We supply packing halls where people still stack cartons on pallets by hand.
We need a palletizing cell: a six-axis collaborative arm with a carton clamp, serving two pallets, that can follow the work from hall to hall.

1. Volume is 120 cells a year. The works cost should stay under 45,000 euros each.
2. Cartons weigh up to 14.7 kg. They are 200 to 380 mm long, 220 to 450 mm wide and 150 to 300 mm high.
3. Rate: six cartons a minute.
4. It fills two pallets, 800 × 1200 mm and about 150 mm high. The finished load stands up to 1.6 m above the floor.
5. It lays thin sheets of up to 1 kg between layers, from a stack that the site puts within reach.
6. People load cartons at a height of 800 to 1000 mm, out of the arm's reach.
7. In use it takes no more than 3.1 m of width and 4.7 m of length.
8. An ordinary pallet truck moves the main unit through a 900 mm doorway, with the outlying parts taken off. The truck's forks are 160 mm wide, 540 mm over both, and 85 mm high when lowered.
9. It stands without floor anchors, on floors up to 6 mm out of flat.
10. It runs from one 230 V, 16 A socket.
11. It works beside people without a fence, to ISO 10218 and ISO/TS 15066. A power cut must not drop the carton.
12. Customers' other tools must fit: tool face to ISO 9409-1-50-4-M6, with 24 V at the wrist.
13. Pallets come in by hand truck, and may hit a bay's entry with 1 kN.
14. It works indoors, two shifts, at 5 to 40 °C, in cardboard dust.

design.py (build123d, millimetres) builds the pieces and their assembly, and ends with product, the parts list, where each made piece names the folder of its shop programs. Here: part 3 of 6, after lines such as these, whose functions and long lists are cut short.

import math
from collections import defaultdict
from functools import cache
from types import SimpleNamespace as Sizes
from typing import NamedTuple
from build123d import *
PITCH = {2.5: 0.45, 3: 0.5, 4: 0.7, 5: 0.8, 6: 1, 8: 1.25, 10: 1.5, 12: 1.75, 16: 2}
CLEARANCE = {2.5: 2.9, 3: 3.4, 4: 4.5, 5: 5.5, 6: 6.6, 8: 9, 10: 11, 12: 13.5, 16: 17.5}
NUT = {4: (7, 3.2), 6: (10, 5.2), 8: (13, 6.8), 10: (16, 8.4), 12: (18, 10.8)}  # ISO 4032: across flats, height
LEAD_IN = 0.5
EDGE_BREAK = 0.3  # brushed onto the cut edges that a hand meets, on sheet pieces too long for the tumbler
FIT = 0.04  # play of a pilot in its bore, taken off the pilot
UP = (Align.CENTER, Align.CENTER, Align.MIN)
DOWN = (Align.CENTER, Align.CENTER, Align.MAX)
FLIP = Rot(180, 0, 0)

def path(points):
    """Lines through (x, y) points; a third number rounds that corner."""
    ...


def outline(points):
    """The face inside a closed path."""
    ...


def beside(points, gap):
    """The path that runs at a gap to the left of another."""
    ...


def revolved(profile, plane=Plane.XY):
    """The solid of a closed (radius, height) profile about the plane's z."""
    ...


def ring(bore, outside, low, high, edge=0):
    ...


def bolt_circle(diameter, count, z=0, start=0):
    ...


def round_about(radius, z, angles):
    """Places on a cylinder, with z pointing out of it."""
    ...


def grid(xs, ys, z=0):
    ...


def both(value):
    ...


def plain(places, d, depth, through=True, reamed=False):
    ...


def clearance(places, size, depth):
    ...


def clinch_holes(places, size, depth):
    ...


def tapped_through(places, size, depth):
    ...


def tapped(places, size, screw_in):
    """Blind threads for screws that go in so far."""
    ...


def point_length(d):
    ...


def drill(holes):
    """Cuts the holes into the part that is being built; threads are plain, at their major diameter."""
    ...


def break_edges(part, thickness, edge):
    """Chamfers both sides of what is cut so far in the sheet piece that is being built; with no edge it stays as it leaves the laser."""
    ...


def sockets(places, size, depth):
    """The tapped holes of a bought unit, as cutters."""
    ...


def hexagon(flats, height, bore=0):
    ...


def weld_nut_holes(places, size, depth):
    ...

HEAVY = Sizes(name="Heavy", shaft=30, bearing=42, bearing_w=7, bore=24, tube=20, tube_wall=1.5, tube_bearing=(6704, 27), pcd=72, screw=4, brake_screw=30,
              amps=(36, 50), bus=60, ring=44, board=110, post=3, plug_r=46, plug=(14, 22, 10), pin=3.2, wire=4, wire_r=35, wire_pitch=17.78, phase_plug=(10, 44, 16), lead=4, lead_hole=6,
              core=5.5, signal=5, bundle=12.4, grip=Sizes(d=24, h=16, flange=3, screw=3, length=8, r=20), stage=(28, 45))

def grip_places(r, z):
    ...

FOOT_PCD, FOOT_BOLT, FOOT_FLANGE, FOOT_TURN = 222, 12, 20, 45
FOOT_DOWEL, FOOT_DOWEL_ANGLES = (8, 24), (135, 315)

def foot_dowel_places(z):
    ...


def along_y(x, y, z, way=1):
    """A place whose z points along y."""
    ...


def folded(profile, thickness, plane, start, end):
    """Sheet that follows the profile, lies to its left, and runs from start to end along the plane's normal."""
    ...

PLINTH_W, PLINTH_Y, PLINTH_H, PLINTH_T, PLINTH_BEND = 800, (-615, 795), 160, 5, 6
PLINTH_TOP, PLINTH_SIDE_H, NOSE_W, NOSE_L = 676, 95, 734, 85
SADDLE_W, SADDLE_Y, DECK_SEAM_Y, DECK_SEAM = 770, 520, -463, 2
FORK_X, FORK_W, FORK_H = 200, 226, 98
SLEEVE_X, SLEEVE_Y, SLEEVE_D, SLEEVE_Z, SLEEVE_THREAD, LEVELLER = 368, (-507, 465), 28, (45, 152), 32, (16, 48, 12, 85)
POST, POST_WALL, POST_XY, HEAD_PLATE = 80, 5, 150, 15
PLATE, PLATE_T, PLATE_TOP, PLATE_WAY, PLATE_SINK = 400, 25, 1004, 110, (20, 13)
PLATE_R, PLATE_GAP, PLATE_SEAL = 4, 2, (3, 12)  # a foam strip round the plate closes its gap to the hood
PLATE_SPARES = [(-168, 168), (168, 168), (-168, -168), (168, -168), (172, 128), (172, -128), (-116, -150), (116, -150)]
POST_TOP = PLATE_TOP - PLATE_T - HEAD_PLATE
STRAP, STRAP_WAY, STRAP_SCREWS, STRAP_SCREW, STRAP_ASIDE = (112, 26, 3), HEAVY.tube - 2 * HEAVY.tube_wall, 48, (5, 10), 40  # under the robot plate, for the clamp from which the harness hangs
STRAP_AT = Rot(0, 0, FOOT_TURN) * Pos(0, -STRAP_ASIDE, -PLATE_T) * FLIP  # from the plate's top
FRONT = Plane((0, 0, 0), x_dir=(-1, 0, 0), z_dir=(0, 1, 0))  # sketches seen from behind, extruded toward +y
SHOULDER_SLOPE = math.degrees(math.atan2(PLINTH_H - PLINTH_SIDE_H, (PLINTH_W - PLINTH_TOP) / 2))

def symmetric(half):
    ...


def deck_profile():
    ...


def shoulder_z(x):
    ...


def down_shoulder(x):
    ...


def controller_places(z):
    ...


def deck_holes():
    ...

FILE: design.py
def deck_length(first, last, edge, holes=()):
    start, nose = PLINTH_Y[0] + PLINTH_T, PLINTH_Y[0] + NOSE_L
    slope = Plane(Pos(PLINTH_TOP / 2, 0, PLINTH_H) * Rot(0, SHOULDER_SLOPE, 0))
    full = down_shoulder(PLINTH_W / 2)
    with BuildPart(mode=Mode.PRIVATE) as cuts:
        with BuildSketch(slope):
            add(outline([(down_shoulder(NOSE_W / 2) + 2, start), (full + 20, start), (full + 20, nose), (full - 8, nose)]))
            with Locations(*[(down_shoulder(SLEEVE_X) + 2.6, y) for y in SLEEVE_Y]):
                SlotOverall(SLEEVE_D / math.cos(math.radians(SHOULDER_SLOPE)) + 6, SLEEVE_D + 0.6)
        extrude(amount=-PLINTH_T - 0.01)
        with Locations((PLINTH_W / 2, start, 0)):
            Box(PLINTH_T + 3, nose - start, PLINTH_SIDE_H + 2, align=(Align.MAX, Align.MIN, Align.MIN))
    with BuildPart() as part:
        add(folded(deck_profile(), PLINTH_T, FRONT, first, last))
        add([cuts.part, cuts.part.mirror(Plane.YZ)], mode=Mode.SUBTRACT)
        break_edges(part, PLINTH_T, edge)
        if holes:
            drill(holes)
    return part.part


@cache
def make_plinth_deck(edge=EDGE_BREAK):
    return deck_length(DECK_SEAM_Y + DECK_SEAM / 2, SADDLE_Y, edge, deck_holes())


@cache
def make_nose_deck(edge=EDGE_BREAK):
    """A rib lies under the seam between the two decks."""
    return deck_length(PLINTH_Y[0] + PLINTH_T, DECK_SEAM_Y - DECK_SEAM / 2, edge)


def fork_gaps(wall):
    """Outline points along the floor, from +x to -x, round both pockets."""
    points, r = [], PLINTH_BEND + wall
    for x in (FORK_X, -FORK_X):
        points += [(x + FORK_W / 2 + wall, 0), (x + FORK_W / 2 + wall, FORK_H + wall, r), (x - FORK_W / 2 - wall, FORK_H + wall, r), (x - FORK_W / 2 - wall, 0)]
    return points


def plate(points, thickness, edge=0):
    """An upright plate from y = 0 toward +y."""
    with BuildPart() as part:
        with BuildSketch(FRONT):
            add(outline(points))
        extrude(amount=thickness)
        break_edges(part, thickness, edge)
    return part.part


@cache
def make_plinth_front(edge=EDGE_BREAK):
    side = [(NOSE_W / 2, 0), (NOSE_W / 2, round(shoulder_z(NOSE_W / 2))), (PLINTH_TOP / 2, PLINTH_H, PLINTH_BEND + PLINTH_T)]
    return plate([*symmetric(side)[::-1], *fork_gaps(0)], PLINTH_T, edge)


@cache
def make_plinth_rib():
    return plate([*beside(deck_profile(), PLINTH_T)[::-1], *fork_gaps(PLINTH_T)], PLINTH_T)


def saddle_profile():
    return symmetric([(SADDLE_W / 2, 0), (SADDLE_W / 2, PLINTH_H, PLINTH_BEND + PLINTH_T)])


def dock_places(y):
    return [along_y(x, y, DOCK_Z) for x in both(DOCK_W / 2 - 15)]


@cache
def make_plinth_bulkhead():
    with BuildPart() as part:
        add(plate([*saddle_profile()[::-1], *fork_gaps(PLINTH_T)], PLINTH_T))
        drill(weld_nut_holes(dock_places(PLINTH_T), 8, PLINTH_T))
    return part.part


def beam_places(x):
    """The screws of the right beam's flange."""
    return [Pos(x, y, z) * Rot(0, 90, 0) for y in BEAM_SCREW_Y for z in BEAM_SCREW_Z]


def either_side(places):
    return [*places, *(Pos(-p.position.X, p.position.Y, p.position.Z) * Rot(0, -90, 0) for p in places)]


def sensor_way(x):
    return Pos(x, BEAM_Y, WIRE_Z) * Rot(0, 90, 0)


def saddle_holes():
    return tapped_through(controller_places(PLINTH_H)[1::2], 5, PLINTH_T)


@cache
def make_plinth_saddle(edge=EDGE_BREAK):
    with BuildPart() as part:
        add(folded(saddle_profile(), PLINTH_T, FRONT, SADDLE_Y + PLINTH_T, PLINTH_Y[1] - PLINTH_T))
        break_edges(part, PLINTH_T, edge)
        drill(saddle_holes() + weld_nut_holes(either_side(beam_places(SADDLE_W / 2)), 10, PLINTH_T)
              + plain(either_side([sensor_way(SADDLE_W / 2)]) + grid(both(WIRE_X), [WIRE_DROP_Y], PLINTH_H), WIRE_HOLE, PLINTH_T))
    return part.part


@cache
def make_fork_channel(edge=EDGE_BREAK):
    profile = symmetric([(FORK_W / 2 + PLINTH_T, 0), (FORK_W / 2 + PLINTH_T, FORK_H + PLINTH_T, PLINTH_BEND + PLINTH_T)])
    with BuildPart() as part:
        add(folded(profile, PLINTH_T, FRONT, PLINTH_Y[0] + PLINTH_T, PLINTH_Y[1]))
        break_edges(part, PLINTH_T, edge)
    return part.part


NOSE_RUN = Vector((PLINTH_W - NOSE_W) / 2 - 2, NOSE_L - PLINTH_T, 0)
NOSE_TURN = math.degrees(math.atan2(NOSE_RUN.Y, NOSE_RUN.X))


@cache
def make_nose_plate():
    length = round(NOSE_RUN.length - 2, 1)
    return plate([(0, 0), (-length, 0), (-length, PLINTH_SIDE_H - 3), (0, round(shoulder_z(NOSE_W / 2)) - 7)], PLINTH_T)


def sleeve_profile():
    r, (low, top) = SLEEVE_D / 2, SLEEVE_Z
    return [(LEVELLER[0] / 2, low), (r - LEAD_IN, low), (r, low + LEAD_IN), (r, top - 1), (r - 1, top), (CLEARANCE[16] / 2, top), (CLEARANCE[16] / 2, low + SLEEVE_THREAD),
            (LEVELLER[0] / 2, low + SLEEVE_THREAD - point_length(CLEARANCE[16] - LEVELLER[0]))]


@cache
def make_levelling_sleeve():
    with BuildPart() as part:
        add(revolved(sleeve_profile()))
    return part.part


@cache
def make_sleeve_bracket():
    """Spans from the fork channel to the deck's side, about its sleeve."""
    inner, outer = FORK_X + FORK_W / 2 + PLINTH_T - SLEEVE_X, PLINTH_W / 2 - PLINTH_T - SLEEVE_X
    with BuildPart() as part:
        with BuildSketch(Plane.XY.offset(SLEEVE_Z[0] + 5)):
            with Locations(((inner + outer) / 2, 0)):
                Rectangle(outer - inner, SLEEVE_D + 16)
            Circle(SLEEVE_D / 2, mode=Mode.SUBTRACT)
        extrude(amount=2 * PLINTH_T)
    return part.part


@cache
def make_levelling_foot():
    """A key turns it from above, through its sleeve."""
    stem, pad, pad_h, top = LEVELLER
    with BuildPart() as part:
        add(revolved([(0, 0), (pad / 2, 0), (pad / 2, pad_h / 2), (stem, pad_h), (stem / 2, pad_h), (stem / 2, top), (0, top)]))
        with BuildSketch(Plane.XY.offset(top)):
            RegularPolygon(stem / 4, 6, major_radius=False)
        extrude(amount=-stem / 2, mode=Mode.SUBTRACT)
    return part.part


def box_tube(width, height, wall, length):
    """Along z from 0, with the corners of a cold-formed section."""
    with BuildPart(mode=Mode.PRIVATE) as part:
        with BuildSketch():
            RectangleRounded(width, height, 2 * wall)
            RectangleRounded(width - 2 * wall, height - 2 * wall, wall, mode=Mode.SUBTRACT)
        extrude(amount=length)
    return part.part


def backplate_places(y):
    return [along_y(x, y, z, -1) for x in both(POST_XY) for z in BACKPLATE_SCREWS]


def post_holes():
    return tapped_through([along_y(0, -POST / 2, z - PLINTH_H, -1) for z in BACKPLATE_SCREWS], 5, POST_WALL)


@cache
def make_pedestal_post():
    with BuildPart() as part:
        add(box_tube(POST, POST, POST_WALL, POST_TOP - PLINTH_H))
        drill(post_holes())
    return part.part


def post_grid(z):
    return grid(both(POST_XY), both(POST_XY), z)


def head_plate_holes():
    return tapped_through(post_grid(HEAD_PLATE), 12, HEAD_PLATE)


@cache
def make_head_plate():
    with BuildPart() as part:
        with BuildSketch():
            RectangleRounded(PLATE - 4, PLATE - 4, 8)
            Circle(PLATE_WAY / 2 + 20, mode=Mode.SUBTRACT)
        extrude(amount=HEAD_PLATE)
        drill(head_plate_holes())
    return part.part


def robot_plate_holes():
    turn = Rot(0, 0, FOOT_TURN)
    return (plain(post_grid(0), *PLATE_SINK, through=None) + clearance(post_grid(-PLATE_SINK[1]), 12, PLATE_T - PLATE_SINK[1]) + tapped_through([turn * p for p in bolt_circle(FOOT_PCD, 4)], FOOT_BOLT, PLATE_T)
            + tapped_through([Pos(*p) for p in PLATE_SPARES], 10, PLATE_T) + plain([turn * p for p in foot_dowel_places(0)], FOOT_DOWEL[0], 14, False, True))


def strap_places(z):
    return grid(both(STRAP_SCREWS), [0], z)


def strap_threads():
    return tapped([STRAP_AT * p for p in strap_places(0)], STRAP_SCREW[0], STRAP_SCREW[1] - STRAP[2])


STRAP_CLAMP = Pos(0, 0, STRAP[2]) * Rot(0, 0, -45)


def strap_holes():
    return tapped_through([STRAP_CLAMP * p for p in grip_places(HEAVY, 0)], HEAVY.grip.screw, STRAP[2])


@cache
def make_harness_strap():
    return slab(*STRAP, 10, strap_holes() + clearance(strap_places(STRAP[2]), STRAP_SCREW[0], STRAP[2]) + plain([Pos(0, 0, STRAP[2])], STRAP_WAY, STRAP[2]))


@cache
def make_robot_plate(edge=EDGE_BREAK):
    with BuildPart() as part:
        with BuildSketch():
            RectangleRounded(PLATE, PLATE, PLATE_R)
            Circle(PLATE_WAY / 2, mode=Mode.SUBTRACT)
        extrude(amount=-PLATE_T)
        break_edges(part, PLATE_T, edge)
        drill(robot_plate_holes() + strap_threads())
    return part.part


@cache
def make_plate_seal():
    """At its free thickness."""
    thickness, height = PLATE_SEAL
    with BuildPart() as part:
        with BuildSketch():
            RectangleRounded(PLATE + 2 * thickness, PLATE + 2 * thickness, PLATE_R + thickness)
            RectangleRounded(PLATE, PLATE, PLATE_R, mode=Mode.SUBTRACT)
        extrude(amount=-height)
    return part.part


# ---------------------------------------------------------------- cabinet
SHEET, SHEET_BEND = 2, 2
CABINET_X, CABINET_Y, CABINET_TOP, CHAMFER = 248, (-601, 783), 1000, 83  # the frame; panels lie on it
HOOD_LIP, HOOD_NOSE, HOOD_CREST, HOOD_REAR = 827, 845, -188, 960
END_FLANGE, SIDE_FLANGE, SILL_H = 128, 132, 40
END_PANEL_W, PANEL_LOW, END_SCREW_X, END_SCREW_Z, PANEL_SCREW = 314, 163, 142, (226, 498, 770), (5, 8)
VENT_SLOT, VENT_PITCH, VENT_COUNT, VENT_Z = (20, 4.5), (24.5, 10.3), (4, 16), (332, 682)
SIDE_PANEL_Y, SIDE_PANEL_TOP, SIDE_PANEL_CREST, SIDE_PANEL_NOSE = (-507, 689), 985, -90, 825
SIDE_SCREWS = dict(front=[(-490, 225), (-490, 575)], rear=[(672, 225), (672, 575)], sill=[(-266, 180), (85, 180), (437, 180)], top=[(85, 972), (437, 972)])
LAMP_TOP, LAMP_PITCH = 745, (21, 20.3)
LAMP_HOLES = ["4664", "5884", "6996", "6996", "6996", "7997", "6997", "5886", "5887", "6885", "4775", "4664", "4554", "5555", "4555", "4444", "4404", "0440", "0440"]  # diameters less 1, row by row
LAMP_LINKS = [(1, 1), (5, 0), (9, 2)]  # row and column of the holes that are joined to their neighbour
DIFFUSER, DIFFUSER_Z, DIFFUSER_STUDS, DIFFUSER_SLOT, LIGHT_BAR = (96, 440, 3), 562, 208, (7.5, 5.8), (24, 390, 12)
BLANK, BLANK_Z, BLANK_SCREWS, BLANK_WINDOW = (72, 150), 248, (22, 64), (46, 104)
FASCIA, FASCIA_FROM, FASCIA_T = (488, 316), 104, 3
FAN, FAN_H, FAN_HOLES = 120, 25, 52.5
STOP_Z, RELEASE_Z, ISOLATOR_Z, GLANDS, BUTTON_HOLE, GLAND_HOLE = 720, 620, 720, ((-20, 230), (20, 230), (0, 275)), 22.5, 20.5  # on the rear corners
GUARD_Z, GUARD_HOLE, GUARD_TAIL = 330, 16.5, 15  # each bay's socket for its scanner or light curtain, M12 A-coded, IEC 61076-2-101
EARTH_Z, TAB_FOOT, TAB_H, TAB_Z, END_TAB_X, SIDE_TAB_Y, TAB_INSET = 600, (12, 24, 0.8), 11, 260, -95, -380, 60  # earth stud and the tabs of the panels
CONTROLLER, CONTROLLER_Y, CONTROLLER_FEET = (290, 420, 390), 425, (260, 590)
BACKPLATE, BACKPLATE_Z, BACKPLATE_SCREWS, DIN_Z, DIN_LENGTH, DIN_SCREWS = (380, 620), 560, (280, 840), (690, 430), 340, 95
HOOD_SLOPE = math.degrees(math.atan2(CABINET_TOP - HOOD_NOSE, HOOD_CREST - CABINET_Y[0]))
HOOD_FACE = Pos(0, CABINET_Y[0], HOOD_NOSE) * Rot(HOOD_SLOPE, 0, 0)
OUTSIDE = SHEET_BEND + SHEET


def under_hood(y):
    return min(HOOD_NOSE + (y - CABINET_Y[0]) * math.tan(math.radians(HOOD_SLOPE)) - SHEET / math.cos(math.radians(HOOD_SLOPE)), CABINET_TOP - SHEET)


def corner_face(side, end, z):
    """On a chamfer's outside, at its middle: x across, y up, z out. side: -1 left, 1 right; end: -1 front, 1 rear."""
    at = (side * (CABINET_X - CHAMFER / 2), CABINET_Y[end > 0] - end * CHAMFER / 2, z)
    return Plane(at, x_dir=(-end, side, 0), z_dir=(side, end, 0)).location


def end_screw_places(end, sides=(-1, 1), out=0):
    return [along_y(side * END_SCREW_X, CABINET_Y[end > 0] + end * out, z, end) for side in sides for z in END_SCREW_Z]


def side_screw_places(side, where, out=0):
    return [Pos(side * (CABINET_X + out), y, z) * Rot(0, side * 90, 0) for name in where for y, z in SIDE_SCREWS[name]]


def blank_places(side, z=0):
    return [corner_face(side, -1, BLANK_Z) * p for p in grid(both(BLANK_SCREWS[0]), both(BLANK_SCREWS[1]), z)]


def corner_nut_places(side, end):
    return end_screw_places(end, [side]) + side_screw_places(side, ["rear" if end > 0 else "front"])


def corner_holes(side, end):
    return clinch_holes(corner_nut_places(side, end), PANEL_SCREW[0], SHEET) + (clinch_holes(blank_places(side), 3, SHEET) if end < 0 else [])


def corner_panel(side, end, edge=0):
    y = CABINET_Y[end > 0]
    profile = [(side * END_FLANGE, y), (side * (CABINET_X - CHAMFER), y, OUTSIDE), (side * CABINET_X, y - end * CHAMFER, OUTSIDE), (side * CABINET_X, y - end * SIDE_FLANGE)]
    with BuildPart() as part:
        add(folded(profile[::-side * end], SHEET, Plane.XY, PLINTH_H, HOOD_REAR if end > 0 else HOOD_LIP))
        with BuildSketch(corner_face(side, end, 0)):
            if end < 0:
                spot = lambda row, column: (side * (column - 1.5) * LAMP_PITCH[0], LAMP_TOP - row * LAMP_PITCH[1])
                add([Face(Wire.make_circle(int(d) / 2 + 0.5, Plane((*spot(row, column), 0)))) for row, line in enumerate(LAMP_HOLES) for column, d in enumerate(line) if d != "0"])
                with Locations(*[spot(row, column + 0.5) for row, column in LAMP_LINKS]):
                    Rectangle(LAMP_PITCH[0], 4)
                with Locations((0, BLANK_Z)):
                    RectangleRounded(*BLANK_WINDOW, 5)
            else:
                with Locations(*grid([0], (STOP_Z, RELEASE_Z) if side > 0 else [ISOLATOR_Z])):
                    Circle(BUTTON_HOLE / 2)
                with Locations(*GLANDS):
                    Circle(GLAND_HOLE / 2)
                with Locations((0, GUARD_Z)):
                    Circle(GUARD_HOLE / 2)
        extrude(amount=-SHEET, mode=Mode.SUBTRACT)
        break_edges(part, SHEET, edge)
        drill(corner_holes(side, end))
    return part.part


@cache
def make_left_front_corner(edge=EDGE_BREAK):
    return corner_panel(-1, -1, edge)


@cache
def make_right_front_corner(edge=EDGE_BREAK):
    return corner_panel(1, -1, edge)


@cache
def make_left_rear_corner():
    return corner_panel(-1, 1)


@cache
def make_right_rear_corner():
    return corner_panel(1, 1)


def side_sheet(points, holes, edge=0):
    """In the cabinet's side, from x = 0 to +x."""
    with BuildPart() as part:
        with BuildSketch(Plane.YZ):
            add(outline(points))
        extrude(amount=SHEET)
        break_edges(part, SHEET, edge)
        drill(holes)
    return part.part


def side_holes(where):
    return [Pos(SHEET - CABINET_X, 0, 0) * p for p in side_screw_places(1, where)]


def sill_holes():
    return clinch_holes(side_holes(["sill"]), PANEL_SCREW[0], SHEET)


@cache
def make_side_sill():
    a, b = CABINET_Y[0] + SIDE_FLANGE, CABINET_Y[1] - SIDE_FLANGE
    return side_sheet([(a, PLINTH_H), (b, PLINTH_H), (b, PLINTH_H + SILL_H), (a, PLINTH_H + SILL_H)], sill_holes())


def hood_side_holes():
    return clinch_holes(side_holes(["top"]), PANEL_SCREW[0], SHEET)


@cache
def make_hood_side():
    a, b, lap = CABINET_Y[0] + CHAMFER, CABINET_Y[1] - CHAMFER, CABINET_Y[0] + SIDE_FLANGE
    return side_sheet([(a, HOOD_LIP), (lap + 50, HOOD_LIP), (SIDE_PANEL_CREST + 10, HOOD_REAR), (b, HOOD_REAR), (b, under_hood(b)),
                       (HOOD_CREST + 0.4, under_hood(b), SHEET_BEND), (a, under_hood(a))], hood_side_holes())


@cache
def make_side_panel(edge=EDGE_BREAK):
    a, b = SIDE_PANEL_Y
    return side_sheet([(a, PANEL_LOW), (b, PANEL_LOW), (b, SIDE_PANEL_TOP), (SIDE_PANEL_CREST, SIDE_PANEL_TOP), (a, SIDE_PANEL_NOSE)], clearance(side_holes(SIDE_SCREWS), PANEL_SCREW[0], SHEET), edge)


def hood_end(end, low, high):
    y, corner = CABINET_Y[end > 0], CHAMFER - SHEET / math.sqrt(2)
    profile = symmetric([(CABINET_X - CHAMFER + corner, y - end * corner), (CABINET_X - CHAMFER, y, OUTSIDE)])
    return folded(profile[::end], SHEET, Plane.XY, low, high)


@cache
def make_hood_front(edge=EDGE_BREAK):
    y, reach = CABINET_Y[0], CHAMFER / math.sqrt(2)
    low = under_hood(y)
    with BuildPart() as part:
        add(hood_end(-1, HOOD_LIP, low))
        for side in (-1, 1):  # the chamfers rise with the hood
            with BuildSketch(corner_face(side, -1, 0)):
                add(outline([(side * (5 - reach), low), (side * (reach - SHEET), low), (side * (reach - SHEET), under_hood(y + CHAMFER - SHEET)), (side * (5 - reach), under_hood(y + 3.4))]))
            extrude(amount=-SHEET)
        break_edges(part, SHEET, edge)
    return part.part


@cache
def make_hood_rear():
    with BuildPart() as part:
        add(hood_end(1, HOOD_REAR, CABINET_TOP - SHEET))
    return part.part


@cache
def make_hood_top(edge=EDGE_BREAK):
    (front, rear), x = CABINET_Y, CABINET_X
    run = CHAMFER / math.cos(math.radians(HOOD_SLOPE))
    with BuildPart() as part:
        add(folded([(rear, CABINET_TOP), (HOOD_CREST, CABINET_TOP, OUTSIDE), (front, HOOD_NOSE)], SHEET, Plane.YZ, -x, x))
        for face, corner, length in ((HOOD_FACE, 0, run), (Pos(0, 0, CABINET_TOP), rear, -CHAMFER)):
            with BuildSketch(face):
                add([outline([(side * (x - CHAMFER), corner), (side * x, corner), (side * x, corner + length)]) for side in (-1, 1)])
            extrude(amount=-SHEET, mode=Mode.SUBTRACT)
        opening, corner = PLATE + 2 * PLATE_GAP, PLATE_R + PLATE_GAP
        with BuildSketch(Plane.XY.offset(CABINET_TOP)):
            add(outline(symmetric([(opening / 2, 20 - PLATE / 2), (opening / 2, opening / 2, corner)])))
        extrude(amount=-SHEET, mode=Mode.SUBTRACT)
        brow = (-opening / 2 - front - SHEET / 2 * math.sin(math.radians(HOOD_SLOPE))) / math.cos(math.radians(HOOD_SLOPE))
        with BuildSketch(HOOD_FACE):
            add(outline(symmetric([(opening / 2, brow + 40), (opening / 2, brow, corner)])))
        extrude(amount=20, both=True, mode=Mode.SUBTRACT)
        break_edges(part, SHEET, edge)
    return part.part


def vent(edge):
    """One slot with its edges broken so far, as a cutter."""
    with BuildPart(mode=Mode.PRIVATE) as part:
        with BuildSketch():
            SlotOverall(*VENT_SLOT)
        extrude(amount=SHEET)
        for z, way in ((0, 1), (SHEET, -1)) * bool(edge):
            with BuildSketch(Plane.XY.offset(z)):
                SlotOverall(*(size + 2 * edge for size in VENT_SLOT))
            extrude(amount=way * edge, taper=45)
    return part.part


def end_panel(top, fan, edge):
    """x across, y up; its outside looks to +z."""
    slot = vent(edge)
    with BuildPart() as part:
        with BuildSketch():
            with Locations((0, PANEL_LOW)):
                RectangleRounded(END_PANEL_W, top - PANEL_LOW, 1.5, align=(Align.CENTER, Align.MIN))
            with Locations(*grid(both(END_SCREW_X), END_SCREW_Z)):
                Circle(CLEARANCE[PANEL_SCREW[0]] / 2, mode=Mode.SUBTRACT)
            if fan:
                with Locations(*grid(both(FAN_HOLES), [VENT_Z[1] + y for y in both(FAN_HOLES)])):
                    Circle(CLEARANCE[4] / 2, mode=Mode.SUBTRACT)
        extrude(amount=SHEET)
        break_edges(part, SHEET, edge)
        with Locations(*[(0, z) for z in VENT_Z]):
            with GridLocations(*VENT_PITCH, *VENT_COUNT):
                add(slot, mode=Mode.SUBTRACT)
    return part.part


@cache
def make_front_panel(edge=EDGE_BREAK):
    return end_panel(HOOD_LIP, False, edge)


@cache
def make_rear_panel(edge=EDGE_BREAK):
    return end_panel(HOOD_REAR + 10, True, edge)


def slab(width, height, thickness, radius, holes=(), edge=0):
    with BuildPart() as part:
        with BuildSketch():
            RectangleRounded(width, height, radius)
        extrude(amount=thickness)
        break_edges(part, thickness, edge)
        if holes:
            drill(holes)
    return part.part


@cache
def make_blanking_plate():
    return slab(*BLANK, SHEET, 12, clearance(grid(both(BLANK_SCREWS[0]), both(BLANK_SCREWS[1]), SHEET), 3, SHEET))


@cache
def make_diffuser():
    """Its slots let the acrylic grow."""
    with BuildPart() as part:
        with BuildSketch():
            RectangleRounded(*DIFFUSER[:2], 3)
            with Locations(*grid([0], both(DIFFUSER_STUDS))):
                SlotOverall(*DIFFUSER_SLOT, rotation=90, mode=Mode.SUBTRACT)
        extrude(amount=DIFFUSER[2])
    return part.part


@cache
def make_fascia():
    return slab(*FASCIA, FASCIA_T, 2)


@cache
def make_dust_filter():
    return slab(VENT_PITCH[0] * VENT_COUNT[0] + 30, VENT_PITCH[1] * VENT_COUNT[1] + 30, 6, 5)


@cache
def make_light_bar():
    return slab(*LIGHT_BAR, 3)


def din_places(z):
    return grid(both(DIN_SCREWS), [h - BACKPLATE_Z for h in DIN_Z], z)


def backplate_holes():
    return clinch_holes(din_places(3), PANEL_SCREW[0], 3)


@cache
def make_mounting_plate():
    return slab(*BACKPLATE, 3, 5, backplate_holes() + clearance(grid(both(POST_XY), [z - BACKPLATE_Z for z in BACKPLATE_SCREWS], 3), 5, 3))


DIN_HAT = [(17.5, 7.5), (12.5, 7.5), (12.5, 1), (-12.5, 1), (-12.5, 7.5), (-17.5, 7.5), (-17.5, 6.5), (-13.5, 6.5), (-13.5, 0), (13.5, 0), (13.5, 6.5), (17.5, 6.5)]  # EN 60715, 35 x 7.5


@cache
def make_din_rail():
    with BuildPart() as part:
        with BuildSketch(Plane.YZ):
            add(outline(DIN_HAT))
        extrude(amount=DIN_LENGTH / 2, both=True)
        drill(clearance(grid(both(DIN_SCREWS), [0], 1), 5, 1))
    return part.part


# name: what it is, rail, places along it, size, grams
DIN_UNITS = {"Earth terminal": ("green and yellow earth terminal block, four ways, 4 mm2, 800 V 32 A, its metal foot clamped on the rail", 0, [-156], (12, 60, 47), 30),
             "Breaker": ("circuit breaker, two poles, C16, 230 V", 0, [-125], (36, 85, 70), 240),
             "Power supply": ("DIN rail power supply 230 V to 24 V 10 A 240 W", 0, [-60], (63, 125, 114), 1000),
             "Safety relay": ("two-channel safety relay 24 V, PL e, four instant and two delayed contacts, monitored reset and feedback loop", 0, [30], (45, 99, 115), 350),
             "Belt inverter": ("frequency inverter 230 V 0.25 kW with two-channel safe torque off and Modbus TCP", 0, [125], (50, 142, 110), 700),
             "Computer": ("fanless DIN rail computer with digital inputs and outputs, 24 V 40 W", 1, [-90], (150, 120, 70), 1500),
             "Network switch": ("Ethernet switch, five ports, 24 V 3 W", 1, [12], (30, 115, 70), 260),
             "Contactor": ("safety contactor, two poles with mirror contact, 60 V DC 80 A, 24 V coil", 1, [68, 138], (55, 114, 110), 900)}


@cache
def make_din_unit(name):
    width, height, depth = DIN_UNITS[name][3]
    with BuildPart() as part:
        with Locations((0, 0, 4)):
            Box(width, height, depth - 20, align=UP)
            Box(width, 0.55 * height, depth, align=UP)
        with BuildSketch(Plane.YZ):  # the clip that snaps behind the rail
            add(outline(symmetric([(17.5, 4), (16.7, 5.5), (16.7, 6.5), (17.5, 6.5), (17.5, 7.5)])))
        extrude(amount=width, both=True, mode=Mode.SUBTRACT)
    return part.part


@cache
def make_controller():
    with BuildPart() as part:
        with Locations((0, CONTROLLER_Y, 0)):
            Box(*CONTROLLER, align=UP)
        fillet(part.edges().filter_by(Axis.Y).group_by(Axis.Z)[-1], 15)
        with Locations(*grid([0], CONTROLLER_FEET)):
            Box(CONTROLLER[0] + 48, 40, 3, align=UP)
        drill(clearance(controller_places(3), 5, 3))
    return part.part


def fan_threads():
    return grid(both(FAN_HOLES), both(FAN_HOLES)), 4, 10


@cache
def make_fan():
    with BuildPart() as part:
        with BuildSketch():
            RectangleRounded(FAN, FAN, 6)
            Circle(FAN / 2 - 2, mode=Mode.SUBTRACT)
        extrude(amount=-FAN_H)
        Cylinder(20, FAN_H - 2, align=DOWN)
        with PolarLocations(0, 2, 45, 180):
            Box(FAN, 5, 3, align=DOWN)
        with Locations((0, 0, -FAN_H / 2 - 1)), PolarLocations(36, 7):
            Box(38, 24, 1.5, rotation=(35, 0, 0))
        add(sockets(*fan_threads()), mode=Mode.SUBTRACT)
    return part.part


def panel_unit(profile):
    with BuildPart() as part:
        add(revolved(profile))
    return part.part


@cache
def make_stop_button():
    return panel_unit([(0, -45), (11, -45), (11, 0), (15, 0), (15, 8), (9, 8), (9, 18), (20, 18), (20, 30, 8), (0, 30)])


@cache
def make_release_button():
    return panel_unit([(0, -45), (11, -45), (11, 0), (15, 0), (15, 11), (12, 11), (12, 10), (0, 10)])


@cache
def make_earth_tab():
    with BuildPart() as part:
        Box(*TAB_FOOT, align=UP)
        Box(6.3, TAB_FOOT[2], TAB_H, align=UP)
    return part.part


RING_TERMINAL_HOLE = 6.4  # hole in the ring
RING_TERMINAL_B = 12  # ring's outer diameter
RING_TERMINAL_T = 0.8  # ring thickness
RING_TERMINAL_F = 11  # from the stud's axis to the sleeve
RING_TERMINAL_H = 10.5  # sleeve length
RING_TERMINAL_BARREL = 4.0  # barrel's outer diameter; its bore is BARREL - 2 T
RING_TERMINAL_BARRELL = 4.8  # barrel length
RING_TERMINAL_SLEEVE = 4.9  # sleeve diameter before crimping


def make_ring_terminal_terminal():
    with BuildPart() as terminal:
        with BuildSketch():
            Circle(RING_TERMINAL_B / 2)
            with Locations((RING_TERMINAL_F / 2 - 0.1, 0)):
                Rectangle(RING_TERMINAL_F - 0.2, 0.85 * RING_TERMINAL_BARREL)  # the neck, which runs into the barrel
            Circle(RING_TERMINAL_HOLE / 2, mode=Mode.SUBTRACT)
        extrude(amount=RING_TERMINAL_T)
        with BuildSketch(Plane.YZ.offset(RING_TERMINAL_F - 0.8)):
            with Locations((0, RING_TERMINAL_BARREL / 2)):
                Circle(RING_TERMINAL_BARREL / 2)
                Circle(RING_TERMINAL_BARREL / 2 - RING_TERMINAL_T, mode=Mode.SUBTRACT)
        extrude(amount=RING_TERMINAL_BARRELL)
    return terminal.part


def make_ring_terminal_sleeve():
    with BuildPart() as sleeve:
        with BuildSketch(Plane.YZ.offset(RING_TERMINAL_F)):
            with Locations((0, RING_TERMINAL_BARREL / 2)):
                Circle(RING_TERMINAL_SLEEVE / 2)
                Circle(RING_TERMINAL_BARREL / 2 + 0.03, mode=Mode.SUBTRACT)
        extrude(amount=RING_TERMINAL_H)
        fillet(sleeve.edges().filter_by(GeomType.CIRCLE).group_by(Axis.X)[-1].sort_by(SortBy.RADIUS)[-1], 0.2)
    return sleeve.part


@cache
def make_isolator():
    with BuildPart() as part:
        add(revolved([(0, -55), (11, -55), (11, 0), (26, 0), (26, 8, 3), (0, 8)]))
        Box(12, 46, 28, align=UP)
    return part.part


@cache
def make_panel_nut(hole):
    return ring(hole - 0.5, hole + 7, -SHEET - 5, -SHEET, 0.5)


@cache
def make_cable_gland():
    return panel_unit([(4, -10), (10, -10), (10, 0), (13, 0), (13, 22, 5), (4, 22)])


@cache
def make_network_socket():
    with BuildPart() as part:
        add(revolved([(0, -10), (10, -10), (10, 0), (13, 0), (13, 16, 2), (0, 16)]))
        with Locations((0, 0, 16)):  # RJ45
            Box(11.9, 8.3, 14, align=DOWN, mode=Mode.SUBTRACT)
    return part.part


@cache
def make_guard_socket():
    return panel_unit([(0, -GUARD_TAIL), (8, -GUARD_TAIL), (8, 0), (10, 0), (10, 4), (6, 4), (6, -5), (4.2, -5), (4.2, 3.5), (0, 3.5)])


@cache
def make_mains_plug():
    with BuildPart() as part:
        add(revolved([(0, 0), (18, 0), (18, 26, 8), (8, 46), (7, 62), (0, 62)]))
        with Locations(*grid(both(9.5), [0])):
            Cylinder(2.4, 19, align=DOWN)
    return part.part


# ---------------------------------------------------------------- pallet bays: the right one; the left is its mirror image
PALLET, PALLET_X, PALLET_Y, PALLET_CORNER = (800, 1200, 156), 815, 44, 18  # EN 13698 plan size
PALLET_BOARD, PALLET_DECK, PALLET_BLOCKS = 22, ((0, 145), (185, 100), (340, 120)), ((0, 145), (345, 110))  # (middle, width)
BAY_X, GUIDE_W, GUIDE_Y, GUIDE_Z, GUIDE_T, GUIDE_NOSE = 1400, 150, (-600, 750), (18, 76), 3, (100, 100)
STRIP_W, STRIP_SCREWS = 22, (-555, -240, 75, 390, 705)
WHEEL, WHEEL_Y, WHEEL_WINDOW, AXLE_BUSH, AXLE_PLATE_H = (100, 32), (-415, 575), (96, 38), (16, 40), 40
BEAM, BEAM_WALL, BEAM_Y, BEAM_Z, BEAM_END = (100, 100), 3, 700, 72, 1130
BEAM_FLANGE, BEAM_FLANGE_Y, BEAM_SCREW_Y, BEAM_SCREW_Z, GUSSET = 12, (545, 788), (570, 768), (42, 92), (144, 38)
FLOOR_SET, WHEEL_SET = 8, 5  # once the plinth is levelled, slots let each beam, and then each wheel, be set so far up or down to the floor
SLIDE, SLIDE_WALL, SLIDE_FROM, SLIDE_SCREWS = (80, 40), 4, 650, (700, 900, 1000, 1100)
SLIDE_BAR, SLIDE_HOLES = (10, 20, 480), range(700, 1101, 100)  # drawn out by 200 it takes a pallet 1000 wide
SENSOR_PLATE, SENSOR_X, SENSOR, SENSOR_SCREWS, SENSOR_WAY = (44, 100, 3), 1075, (32, 20, 12), 12.7, 10
SENSOR_TURN = 40  # outward: a ray that enters a gap between deck boards meets the next board's flank, so that any pallet is found within 130
WIRE_X, WIRE_DROP_Y, WIRE_Z, WIRE_HOLE = 215, 600, 95, 16  # way of the sensor cables
SLIDE_Y, SLIDE_Z = BEAM_Y + BEAM[0] / 2 - BEAM_WALL - SLIDE[0] / 2, BEAM_Z - BEAM[1] / 2 + BEAM_WALL + SLIDE[1] / 2
WHEEL_X = BAY_X - GUIDE_W / 2


@cache
def make_pallet():
    (width, length, height), t = PALLET, PALLET_BOARD
    rows = [(0, 145), *((y, 145) for y in both((length - 145) / 2))]
    mirrored = lambda boards: {(side * x, w) for x, w in boards for side in (-1, 1)}
    with BuildPart() as part:
        for x, w in mirrored(PALLET_DECK):
            with Locations((x, 0, height)):
                Box(w, length, t, align=DOWN)
        for y, w in rows:
            with Locations((0, y, height - t)):
                Box(width, w, t, align=DOWN)
            with Locations((0, y, 0)):
                Box(width, w, t, align=UP)
        for x, w in mirrored(PALLET_BLOCKS):
            with Locations((x, 0, 0)):
                Box(w, length, t, align=UP)
            for y, long in rows:
                with Locations((x, y, t)):
                    Box(w, long, height - 3 * t, align=UP)
        with Locations(*grid(both(width / 2), both(length / 2))):
            Box(PALLET_CORNER * math.sqrt(2), PALLET_CORNER * math.sqrt(2), height, rotation=(0, 0, 45), align=UP, mode=Mode.SUBTRACT)
    return part.part


def strip_places(side, z):
    return grid([side * (BAY_X - STRIP_W / 2 - 6)], STRIP_SCREWS, z)


def bay_rail_holes(side):
    return clinch_holes(strip_places(side, GUIDE_Z[1]), PANEL_SCREW[0], GUIDE_T)


def bay_rail(side, edge):
    (low, top), inner, r = GUIDE_Z, BAY_X - GUIDE_W, 2 * GUIDE_T
    start, nose = GUIDE_Y[0] + GUIDE_T, GUIDE_Y[0] + GUIDE_NOSE[1]
    profile = [(-side * BAY_X, low), (-side * BAY_X, top, r), (-side * inner, top, r), (-side * inner, low)]
    with BuildPart() as part:
        add(folded(profile[::-side], GUIDE_T, FRONT, start, GUIDE_Y[1] - GUIDE_T))
        with BuildSketch(Plane.XY.offset(top)):
            add(outline([(side * x, y) for x, y in ((inner, start), (BAY_X - GUIDE_NOSE[0] + 3, start), (inner + r + 1, nose), (inner, nose))]))
        extrude(amount=low - top, mode=Mode.SUBTRACT)
        with BuildSketch(Plane.XY.offset(top)):
            with Locations(*grid([side * WHEEL_X], WHEEL_Y)):
                RectangleRounded(*WHEEL_WINDOW, 4)
        extrude(amount=-GUIDE_T, mode=Mode.SUBTRACT)
        break_edges(part, GUIDE_T, edge)
        drill(bay_rail_holes(side))
    return part.part


@cache
def make_left_bay_rail(edge=EDGE_BREAK):
    return bay_rail(-1, edge)


@cache
def make_right_bay_rail(edge=EDGE_BREAK):
    return bay_rail(1, edge)


@cache
def make_rail_nose():
    """Its outer front corner stands on the origin; the left one is the same piece upside down."""
    corner, inner = 2.3 - GUIDE_NOSE[0], 2 * GUIDE_T + 1 - GUIDE_W
    with BuildPart() as part:
        add(folded([(0, GUIDE_T), (corner, GUIDE_T, GUIDE_T), (inner, GUIDE_NOSE[1] - 1)], GUIDE_T, Plane.XY, *both((GUIDE_Z[1] - GUIDE_Z[0]) / 2)))
    return part.part


@cache
def make_rail_end():
    return plate(symmetric([(GUIDE_W / 2, GUIDE_Z[0]), (GUIDE_W / 2, GUIDE_Z[1], 2 * GUIDE_T)]), GUIDE_T)


@cache
def make_edge_strip(edge=EDGE_BREAK):
    return slab(STRIP_W, STRIP_SCREWS[-1] - STRIP_SCREWS[0] + 80, SHEET, 2, clearance(grid([0], [y - STRIP_SCREWS[2] for y in STRIP_SCREWS], SHEET), 5, SHEET), edge)


@cache
def make_axle_plate():
    """Spans the rail at each side of a wheel"""
    with BuildPart() as part:
        with BuildSketch():
            RectangleRounded(GUIDE_W - 2 * GUIDE_T, AXLE_PLATE_H, 1)
            SlotCenterToCenter(2 * WHEEL_SET, CLEARANCE[10], rotation=90, mode=Mode.SUBTRACT)
        extrude(amount=GUIDE_T)
    return part.part

@cache
def make_rail_stay():
    """Carries the slide's section on across the rail, so that both flanges bear a pallet's push on the nose"""
    with BuildPart() as part:
        add(box_tube(*SLIDE, SLIDE_WALL, GUIDE_W - 2 * GUIDE_T))
    return part.part


@cache
def make_wheel():
    r, w, bore = WHEEL[0] / 2, WHEEL[1] / 2, AXLE_BUSH[0] / 2 + 0.05
    with BuildPart() as part:
        add(revolved([(bore, -w), (r, -w, 8), (r, w, 8), (bore, w)]))
    return part.part


@cache
def make_wheel_bush():
    r, w, end = AXLE_BUSH[0] / 2, WHEEL[1] / 2 + 0.2, AXLE_BUSH[1] / 2
    return panel_unit([(5.1, -end), (r + 3, -end), (r + 3, -w), (r, -w), (r, w), (r + 3, w), (r + 3, end), (5.1, end)])


def slide_places(side, y, xs=SLIDE_SCREWS):
    return [along_y(side * x, y, SLIDE_Z) for x in xs]


def sensor_frame(side, z):
    """The sensor looks along its -y."""
    return Pos(side * SENSOR_X, BEAM_Y, z) * Rot(0, 0, side * SENSOR_TURN)


def sensor_places(side, z):
    return [sensor_frame(side, z) * p for p in grid(both(SENSOR_SCREWS), [0])]


def across_x(side, start, y, z):
    """A frame whose z runs outward from start, with its x along y."""
    return Plane((side * start, y, z), x_dir=(0, side, 0), z_dir=(side, 0, 0)).location


def beam_frame(side):
    return across_x(side, SADDLE_W / 2 + BEAM_FLANGE, BEAM_Y, BEAM_Z)


def slide_frame(side):
    return across_x(side, SLIDE_FROM, SLIDE_Y, SLIDE_Z)


BEAM_LENGTH, SLIDE_LENGTH = BEAM_END - SADDLE_W / 2 - BEAM_FLANGE, BAY_X - GUIDE_W - SLIDE_FROM


def rear_beam_holes(side):
    own = beam_frame(side).inverse()
    top = BEAM_Z + BEAM[1] / 2
    return (clearance([own * p for p in slide_places(side, BEAM_Y + BEAM[0] / 2)], 8, BEAM_WALL) + tapped_through([own * p for p in sensor_places(side, top)], 3, BEAM_WALL)
            + plain([own * sensor_frame(side, top)], SENSOR_WAY, BEAM_WALL))


def rear_beam(side):
    with BuildPart() as part:
        add(box_tube(*BEAM, BEAM_WALL, BEAM_LENGTH))
        chamfer(part.edges().group_by(Axis.Z)[-1], EDGE_BREAK)  # the open end, deburred after the saw
        drill(rear_beam_holes(side))
    return part.part


@cache
def make_left_rear_beam():
    return rear_beam(-1)


@cache
def make_right_rear_beam():
    return rear_beam(1)


def beam_slide_holes():
    return clearance([slide_frame(1).inverse() * p for p in slide_places(1, SLIDE_Y + SLIDE[0] / 2, SLIDE_HOLES)], 8, SLIDE_WALL)


SLIDE_BAR_AT = Pos(SLIDE[0] / 2 - SLIDE_WALL - SLIDE_BAR[0] / 2, 0, 0)


def slide_bar_holes():
    return tapped_through([SLIDE_BAR_AT.inverse() * h.place * Pos(0, 0, -SLIDE_WALL) for h in beam_slide_holes()], 8, SLIDE_BAR[0])


@cache
def make_slide_bar():
    """Lies inside the slide and holds its threads."""
    with BuildPart() as part:
        Box(*SLIDE_BAR, align=UP)
        drill(slide_bar_holes())
    return part.part


@cache
def make_beam_slide():
    with BuildPart() as part:
        add(box_tube(*SLIDE, SLIDE_WALL, SLIDE_LENGTH))
        drill(beam_slide_holes())
    return part.part


@cache
def make_beam_flange():
    a, b = BEAM_FLANGE_Y
    with BuildPart() as part:
        with BuildSketch(Plane.YZ):
            with Locations(((a + b) / 2, BEAM_Z)):
                RectangleRounded(b - a, BEAM[1] + 10, 6)
            with Locations(*grid(BEAM_SCREW_Y, BEAM_SCREW_Z)):
                SlotCenterToCenter(2 * FLOOR_SET, CLEARANCE[10], rotation=90, mode=Mode.SUBTRACT)
            with Locations((BEAM_Y, WIRE_Z)):
                SlotCenterToCenter(2 * FLOOR_SET, WIRE_HOLE + 4, rotation=90, mode=Mode.SUBTRACT)
        extrude(amount=BEAM_FLANGE)
    return part.part


@cache
def make_beam_gusset():
    return plate([(0, 0), (-GUSSET[0], 0), (-GUSSET[0], 5), (0, GUSSET[1])], PLINTH_T)


@cache
def make_cable_bush():
    """Snaps into the saddle, whose face lies on z = 0."""
    r, low = WIRE_HOLE / 2, -PLINTH_T
    with BuildPart() as part:
        add(revolved([(r - 1.2, 1.5), (r + 2, 1.5), (r + 2, 0), (r - 0.1, 0), (r - 0.1, low), (r + 0.5, low), (r - 0.4, low - 3), (r - 1.2, low - 3)]))
    return part.part


@cache
def make_sensor_plate():
    """The left one is the same piece turned over."""
    top = Pos(0, 0, SENSOR_PLATE[2]) * Rot(0, 0, SENSOR_TURN)
    return slab(*SENSOR_PLATE, 2, clearance([top * p for p in grid(both(SENSOR_SCREWS), [0])], 3, SENSOR_PLATE[2]) + plain([top], SENSOR_WAY, SENSOR_PLATE[2]))


@cache
def make_pallet_sensor():
    _, depth, height = SENSOR
    with BuildPart() as part:
        add(slab(*SENSOR, 3, clearance(grid(both(SENSOR_SCREWS), [0], height), 3, height)))
        with BuildSketch(Plane.XZ.offset(depth / 2)):  # lenses
            with Locations((0, height / 2)):
                SlotOverall(18, 8)
        extrude(amount=-0.5, mode=Mode.SUBTRACT)
    return part.part


BELT_W, BELT_T, BELT_TOP, DRUM, DRUM_Y, DRUM_SHAFT = 500, 2, 900, 80, (920, 3430), 20
AXLE_FLATS, AXLE_END, JACK_X, JACK_SCREW = 14, 285, 275, (8, 90)  # the screws draw the idler 20 either way, to tension and track the belt
FRAME_X, FRAME_FLANGE, FRAME_Z, FRAME_Y, FRAME_T = 262, 52, (812, 904), (835, 3495), 3  # both flanges lie 4 off the belt
FRAME_RELIEF, FLANGE_SCREW_X, GUARD_TOP, GUARD_LENGTH, GUARD_SCREW_Y = (5, 8), 297, 897, 105, 880
STOP_Y, STOP_TOP, STOP_SCREW_Y = 1000, 940, (870, 970)  # the carton's place for picking
EYE, EYE_Y, EYE_SCREWS = (20, 32, 22), 1040, 10
BED_Y, BED_LEG, BED_SCREWS = (975, 3355), 46, (1050, 2165, 3280)
LEG, LEG_WALL, LEG_X, LEG_Y, LEG_PLATE, LEG_SCREWS = 40, 4, 288, (1000, 3330), (46, 110, 6), 40
SOLE_Z, SOLE_T, LEG_FOOT = 45, 10, Sizes(stem=12, pad=50, pad_h=12, hexagon=8, top=90)  # each leg is set 14 either way
DOCK_W, DOCK_Z, DOCK_T = 120, 130, 4
FENCE, FENCE_X, FENCE_Z, FENCE_Y = (8, 40), 250, 985, (850, 3130)
HOOK_D, HOOK_X, HOOK_TOP, HOOK_R, HOOK_Y = 12, 297, 1021, 18, (1080, 2330, 3250)
# Each guide hangs on three cranked brackets. With their nuts slackened it swings in, parallel to itself, to any lane from 500 down to 200
HOOK_THROW, LUG, LUG_PLAY, HOOK_COLLAR = 180, (25, 25, 25), 0.2, Sizes(d=22, width=12, screw=6, length=6)  # set collar DIN 705 A
# The plain rod takes the bending, in the frame's upper flange and in the lug. The threads lie beyond these, and only hold it
HOOK_PLAY, HOOK_THREAD, HOOK_END, LUG_THREAD = 0.4, 40, 18, 20
LUG_EYE, LUG_Z = LUG[0] / 2, FENCE_Z - FENCE[1] / 2
HOOK_TURN = math.degrees(math.asin((HOOK_X - FENCE_X - FENCE[0] - LUG_EYE) / HOOK_THROW))  # from the belt's direction
HOOK_STOP = math.degrees(math.asin((LUG_EYE - HOOK_D / 2) / HOOK_THROW))  # past that direction, where the guide meets the brackets
TRAY_T, TRAY_TONGUE, TRAY_SCREWS = 2, 190, (1160, 1720)
STATION, STATION_X, STATION_SCREWS, PENDANT, PENDANT_X = (130, 68, 54), 130, 56, (260, 200, 45), -100  # at the loading end, out of the arm's reach
DRUM_Z = BELT_TOP - BELT_T - DRUM / 2
BED_SCREW_Z = BELT_TOP - BELT_T - BED_LEG + 16
FRAME_MIDDLE = sum(FRAME_Y) / 2


def web_places(x, ys, z):
    return [Pos(x, y, z) * Rot(0, 90, 0) for y in ys]


def leg_places(side, z):
    return [p for y in LEG_Y for p in grid([side * LEG_X], [y + d for d in both(LEG_SCREWS)], z)]


TURNED_ROUND = Pos(0, FRAME_MIDDLE, 0) * Rot(0, 0, 180) * Pos(0, -FRAME_MIDDLE, 0)  # the left frame and the far guard


def both_ends(ys):
    """Each frame has the holes for either side."""
    return sorted({*ys, *(2 * FRAME_MIDDLE - y for y in ys)})


def eye_places(z):
    return grid([-FLANGE_SCREW_X], [EYE_Y + y for y in both(EYE_SCREWS)], z)


def conveyor_frame_holes():
    return tapped_through([TURNED_ROUND * p for p in eye_places(FRAME_Z[1])], 3, FRAME_T)


@cache
def make_conveyor_frame(edge=EDGE_BREAK):
    (low, top), outer, r = FRAME_Z, FRAME_X + FRAME_FLANGE, 2 * FRAME_T
    with BuildPart() as part:
        add(folded([(-outer, low), (-FRAME_X, low, r), (-FRAME_X, top, r), (-outer, top)], FRAME_T, FRONT, *FRAME_Y))
        with Locations(*grid([FRAME_X], FRAME_Y, DRUM_Z)):  # slots for the axles' flats
            Box(4 * FRAME_T, 2 * (DRUM_Y[0] + DRUM_SHAFT / 2 - FRAME_Y[0]), AXLE_FLATS + 0.4, mode=Mode.SUBTRACT)
        with Locations(*grid([FRAME_X], FRAME_Y, low)):  # room for the guards' bends
            Box(3 * FRAME_FLANGE, 2 * FRAME_RELIEF[0], 2 * FRAME_RELIEF[1], mode=Mode.SUBTRACT)
        drill(clearance(web_places(FRAME_X + FRAME_T, BED_SCREWS, BED_SCREW_Z) + leg_places(1, low + FRAME_T) + grid([FLANGE_SCREW_X], both_ends(STOP_SCREW_Y), top)
                        + grid([FLANGE_SCREW_X], both_ends([GUARD_SCREW_Y, *TRAY_SCREWS]), low + FRAME_T), 6, FRAME_T)
              + plain(grid([HOOK_X], both_ends(HOOK_Y), top), HOOK_D + HOOK_PLAY, FRAME_T) + clearance(grid([HOOK_X], both_ends(HOOK_Y), low + FRAME_T), HOOK_D, FRAME_T))
        break_edges(part, FRAME_T, edge)
        drill(conveyor_frame_holes())
    return part.part


def guard_places():
    return [p * FLIP for p in grid(both(FLANGE_SCREW_X), [GUARD_SCREW_Y], FRAME_Z[0] - FRAME_T)]


def jack_places():
    return [along_y(x, FRAME_Y[0] - FRAME_T, DRUM_Z, -1) for x in both(JACK_X)]


def station_places(out=0):
    return [along_y(x - STATION_X, FRAME_Y[0] - FRAME_T - out, DRUM_Z, -1) for x in both(STATION_SCREWS)]


def end_guard_holes():
    return tapped_through(station_places(), 4, FRAME_T)


@cache
def make_end_guard(edge=EDGE_BREAK):
    """Closes the nip under a drum, and bears the pull of its screws against the frames' ends."""
    y, z = FRAME_Y[0] - FRAME_T, FRAME_Z[0] - FRAME_T
    with BuildPart() as part:
        add(folded([(y, GUARD_TOP), (y, z, 2 * FRAME_T), (FRAME_Y[0] + GUARD_LENGTH, z)], FRAME_T, Plane.YZ, *both(FRAME_X + FRAME_FLANGE)))
        break_edges(part, FRAME_T, edge)
        drill(clearance(guard_places(), 6, FRAME_T) + clearance(jack_places(), JACK_SCREW[0], FRAME_T) + end_guard_holes())
    return part.part


def tray_places():
    return [p * FLIP for p in grid(both(FLANGE_SCREW_X), both_ends(TRAY_SCREWS), FRAME_Z[0] - TRAY_T)]


@cache
def make_belt_tray(edge=EDGE_BREAK):
    """Closes the underside from guard to guard and carries the belt's return run; its ends pass between the legs."""
    length = FRAME_Y[1] - FRAME_Y[0] - 2 * GUARD_LENGTH - 2
    with BuildPart() as part:
        with BuildSketch(Plane((0, FRAME_MIDDLE, FRAME_Z[0]))):
            Rectangle(2 * LEG_X - LEG_PLATE[0] - 2, length)
            RectangleRounded(2 * (FRAME_X + FRAME_FLANGE), length - 2 * TRAY_TONGUE, 5)
            with Locations(*grid(both(FRAME_X + FRAME_FLANGE), [HOOK_Y[1] - FRAME_MIDDLE])):  # for a bracket's nut
                SlotCenterToCenter(2 * (FRAME_X + FRAME_FLANGE - HOOK_X), 32, mode=Mode.SUBTRACT)
        extrude(amount=-TRAY_T)
        break_edges(part, TRAY_T, edge)
        drill(clearance(tray_places(), 6, TRAY_T))
    return part.part


MUSHROOM = [(0, 0), (15, 0), (15, 8), (9, 8), (9, 18), (20, 18), (20, 30, 8), (0, 30)]


@cache
def make_stop_station():
    with BuildPart() as part:
        add(slab(*STATION, 6, clearance(grid(both(STATION_SCREWS), [0], STATION[2]), 4, STATION[2])))
        add(revolved(MUSHROOM, Plane((-24, 0, STATION[2]))))
        with Locations((28, 0, STATION[2])):  # reset
            Cylinder(14, 10, align=UP)
    return part.part


@cache
def make_pendant():
    width, height, depth = PENDANT
    with BuildPart() as part:
        add(slab(*PENDANT, 20))
        with Locations((-24, 0, depth)):  # screen
            Box(width - 80, height - 50, 1.5, align=DOWN, mode=Mode.SUBTRACT)
        add(revolved(MUSHROOM, Plane((width / 2 - 32, height / 2 - 36, depth))))
    return part.part


def carton_stop_places():
    return grid(both(FLANGE_SCREW_X), STOP_SCREW_Y, FRAME_Z[1] + FRAME_T)


@cache
def make_carton_stop(edge=EDGE_BREAK):
    """Also covers the driven drum."""
    with BuildPart() as part:
        add(folded([(FRAME_Y[0], FRAME_Z[1]), (STOP_Y, FRAME_Z[1], 2 * FRAME_T), (STOP_Y, STOP_TOP)], FRAME_T, Plane.YZ, *both(FRAME_X + FRAME_FLANGE)))
        break_edges(part, FRAME_T, edge)
        drill(clearance(carton_stop_places(), 6, FRAME_T))
    return part.part


@cache
def make_carton_sensor():
    return slab(*EYE, 2, clearance(grid([0], both(EYE_SCREWS), EYE[2]), 3, EYE[2]))


def bed_places(x):
    return either_side(web_places(x, BED_SCREWS, BED_SCREW_Z))


def slider_bed_holes():
    return clinch_holes(bed_places(FRAME_X), 6, FRAME_T)


@cache
def make_slider_bed():
    top = BELT_TOP - BELT_T - 0.2
    with BuildPart() as part:
        add(folded(symmetric([(FRAME_X, top - BED_LEG), (FRAME_X, top, 2 * FRAME_T)]), FRAME_T, FRONT, *BED_Y))
        drill(slider_bed_holes())
    return part.part


@cache
def make_belt():
    with BuildPart() as part:
        with BuildSketch(Plane.YZ):
            SlotCenterToCenter(DRUM_Y[1] - DRUM_Y[0], DRUM + 2 * BELT_T)
            SlotCenterToCenter(DRUM_Y[1] - DRUM_Y[0], DRUM, mode=Mode.SUBTRACT)
        extrude(amount=BELT_W / 2, both=True)
    return part.part


def idler_threads():
    return [along_y(0, DRUM_SHAFT / 2, z) for z in both(JACK_X)], JACK_SCREW[0], DRUM_SHAFT


def drum_axle(core, cross_holes=()):
    """core: the diameter of what stands still inside the drum. The flats at its ends take the torque."""
    r, inner = DRUM_SHAFT / 2, BELT_W / 2 - 15
    with BuildPart() as part:
        add(revolved([(0, -AXLE_END), (r, -AXLE_END), (r, -inner), (core / 2, -inner), (core / 2, inner), (r, inner), (r, AXLE_END), (0, AXLE_END)]))
        with Locations(*[(x, 0, z) for x in both(AXLE_FLATS / 2 + r) for z in both(AXLE_END)]):
            Box(DRUM_SHAFT, DRUM_SHAFT, 2 * (AXLE_END - FRAME_X + LEAD_IN), mode=Mode.SUBTRACT)
        if cross_holes:
            drill(cross_holes)
    return part.part


@cache
def make_drum_motor_axle():
    return drum_axle(68)


@cache
def make_idler_axle():
    return drum_axle(24, tapped_through(*idler_threads()))


@cache
def make_drum():
    r, bore, end, inner = DRUM / 2, DRUM_SHAFT / 2 + 0.05, FRAME_X - 3, BELT_W / 2 - 14.8
    return panel_unit([(bore, -end), (r, -end), (r, end), (bore, end), (bore, inner), (r - 3, inner), (r - 3, -inner), (bore, -inner)])


LEG_LENGTH, CROSS_LENGTH = FRAME_Z[0] - LEG_PLATE[2] - SOLE_Z - SOLE_T, 2 * LEG_X - LEG


@cache
def make_conveyor_leg():
    with BuildPart() as part:
        add(box_tube(LEG, LEG, LEG_WALL, LEG_LENGTH))
    return part.part


def cross_tube_holes():
    return clearance([along_y(0, -LEG / 2, CROSS_LENGTH / 2 + x, -1) for x in both(DOCK_W / 2 - 15)], 8, LEG)


@cache
def make_cross_tube():
    with BuildPart() as part:
        add(box_tube(LEG, LEG, LEG_WALL, CROSS_LENGTH))
        drill(cross_tube_holes())
    return part.part


def leg_plate_holes():
    return tapped_through(grid([0], both(LEG_SCREWS), LEG_PLATE[2]), 6, LEG_PLATE[2])


@cache
def make_leg_plate():
    return slab(*LEG_PLATE, 4, leg_plate_holes())


def leg_sole_holes():
    return tapped_through([Pos(0, 0, SOLE_T)], LEG_FOOT.stem, SOLE_T)


@cache
def make_leg_sole():
    return slab(LEG_PLATE[0], LEG_PLATE[0], SOLE_T, 2 * LEG_WALL, leg_sole_holes())


@cache
def make_conveyor_foot():
    f = LEG_FOOT
    with BuildPart() as part:
        add(revolved([(0, 0), (f.pad / 2, 0), (f.pad / 2, f.pad_h / 2), (f.stem, f.pad_h), (f.stem / 2, f.pad_h), (f.stem / 2, f.top - 1), (f.stem / 2 - 1, f.top), (0, f.top)]))
        with Locations((0, 0, f.pad_h)):
            add(hexagon(NUT[f.stem][0], f.hexagon))
    return part.part


@cache
def make_docking_link():
    """Sets the conveyor's distance from the plinth; through the slots in both its legs each stands on its own feet."""
    a, b, r, low, top = PLINTH_Y[1], LEG_Y[0] - LEG / 2, 2 * DOCK_T, DOCK_Z - 32, DOCK_Z + 22
    with BuildPart() as part:
        add(folded([(a, top), (a, low, r), (b, low, r), (b, top)], DOCK_T, Plane.YZ, *both(DOCK_W / 2)))
        with BuildSketch(*dock_places(b)):
            SlotCenterToCenter(2 * FLOOR_SET, CLEARANCE[8], rotation=90)
        extrude(amount=a - b, mode=Mode.SUBTRACT)
    return part.part


@cache
def make_side_guide():
    with BuildPart() as part:
        Box(FENCE[0], FENCE_Y[1] - FENCE_Y[0], FENCE[1])
        chamfer(part.faces().filter_by(Axis.Y).edges(), EDGE_BREAK)  # both ends, deburred after the saw
    return part.part


def guide_lug_holes():
    return plain([Pos(0, 0, LUG[2])], HOOK_D + LUG_PLAY, LUG[2])


@cache
def make_guide_lug():
    """About its eye."""
    with BuildPart() as part:
        Box(*LUG, align=UP)
        drill(guide_lug_holes())
    return part.part


def collar_screw_places(diameter):
    return round_about(diameter / 2, HOOK_COLLAR.width / 2, [0])


@cache
def make_bracket_collar():
    c = HOOK_COLLAR
    with BuildPart() as part:
        add(ring(HOOK_D + FIT, c.d, 0, c.width, LEAD_IN))
        add(sockets(collar_screw_places(c.d), c.screw, c.d / 2), mode=Mode.SUBTRACT)
    return part.part


def hook_path():
    """From the leg that stands in both flanges of the frame to the one that goes down through the guide's lug."""
    return [(0, FRAME_Z[0] - HOOK_END), (0, HOOK_TOP, HOOK_R), (-HOOK_THROW, HOOK_TOP, HOOK_R), (-HOOK_THROW, LUG_Z - HOOK_END)]


@cache
def make_guide_bracket():
    with BuildPart() as part:
        with BuildSketch(Plane((hook_path()[0][0], 0, hook_path()[0][1]))):
            Circle(HOOK_D / 2)
        sweep(path=Plane.XZ * Wire(path(hook_path())))
    return part.part


# ---------------------------------------------------------------- where each copy stands, what holds it, and in which order it goes in
AT, PIECES, BODIES, JOINS, JOINTS_OUT, LOOPS, COUPLES, DRIVES, CABLES = defaultdict(list), {}, defaultdict(list, frame=[]), [], [], [], [], [], []
BLUE, DARK_BLUE, SILVER, BLACK = "#24526e paint", "#12304a paint", "#b4b7b9 paint", "#1d1e20 paint"
SCREW_STANDARD = {"Cap": "ISO4762", "Sunk": "ISO10642", "Button": "ISO7380", "Hex": "ISO4017", "Set": "ISO4026"}


def made(material, finish):
    return {"material": material, "finish": finish}


def bought(name, material, finish, grams, threads=()):
    return {"bought": name, "material": material, "finish": finish, "grams": grams, **({"threads": list(threads)} if threads else {})}


def male(size, start, end, pitch=None):
    return {"male": True, "d": size, "pitch": pitch or PITCH[size], "from": [0, 0, start], "to": [0, 0, end]}


STEEL, PANEL, CASTING, NYLON = made("mild steel S235", BLACK), made("steel DC01", BLACK), made("aluminium A356", BLUE), made("PA12", BLUE)
HARD_SHEET = made("aluminium 7075-T6", "#dcdee0 paint")
TURNED, BRIGHT_SHEET, GREY_STEEL = made("aluminium 6061-T6", "aluminium"), made("aluminium 5052-H32", "#dcdee0 paint"), made("mild steel S235", "#8e9294 paint")


def put(name, kind, place, body="frame"):
    """Places one copy and gives its name."""
    PIECES[name] = kind if "bought" in kind else {"folder": name.lower().replace(" ", "_"), **kind}
    AT[name].append(place)
    BODIES[body].append(f"{name}-{len(AT[name])}")
    return BODIES[body][-1]


def spot(frame, x=0, y=0, z=0):
    return [round(v, 3) for v in (frame * Pos(x, y, z)).position]


def way(frame, x=0, y=0, z=1):
    return [round(v, 6) + 0 for v in ((frame * Pos(x, y, z)).position - frame.position).normalized()]


def step(copies, direction, travel):
    return {"put": [copies] if isinstance(copies, str) else copies, "from": list(direction), "travel": travel}
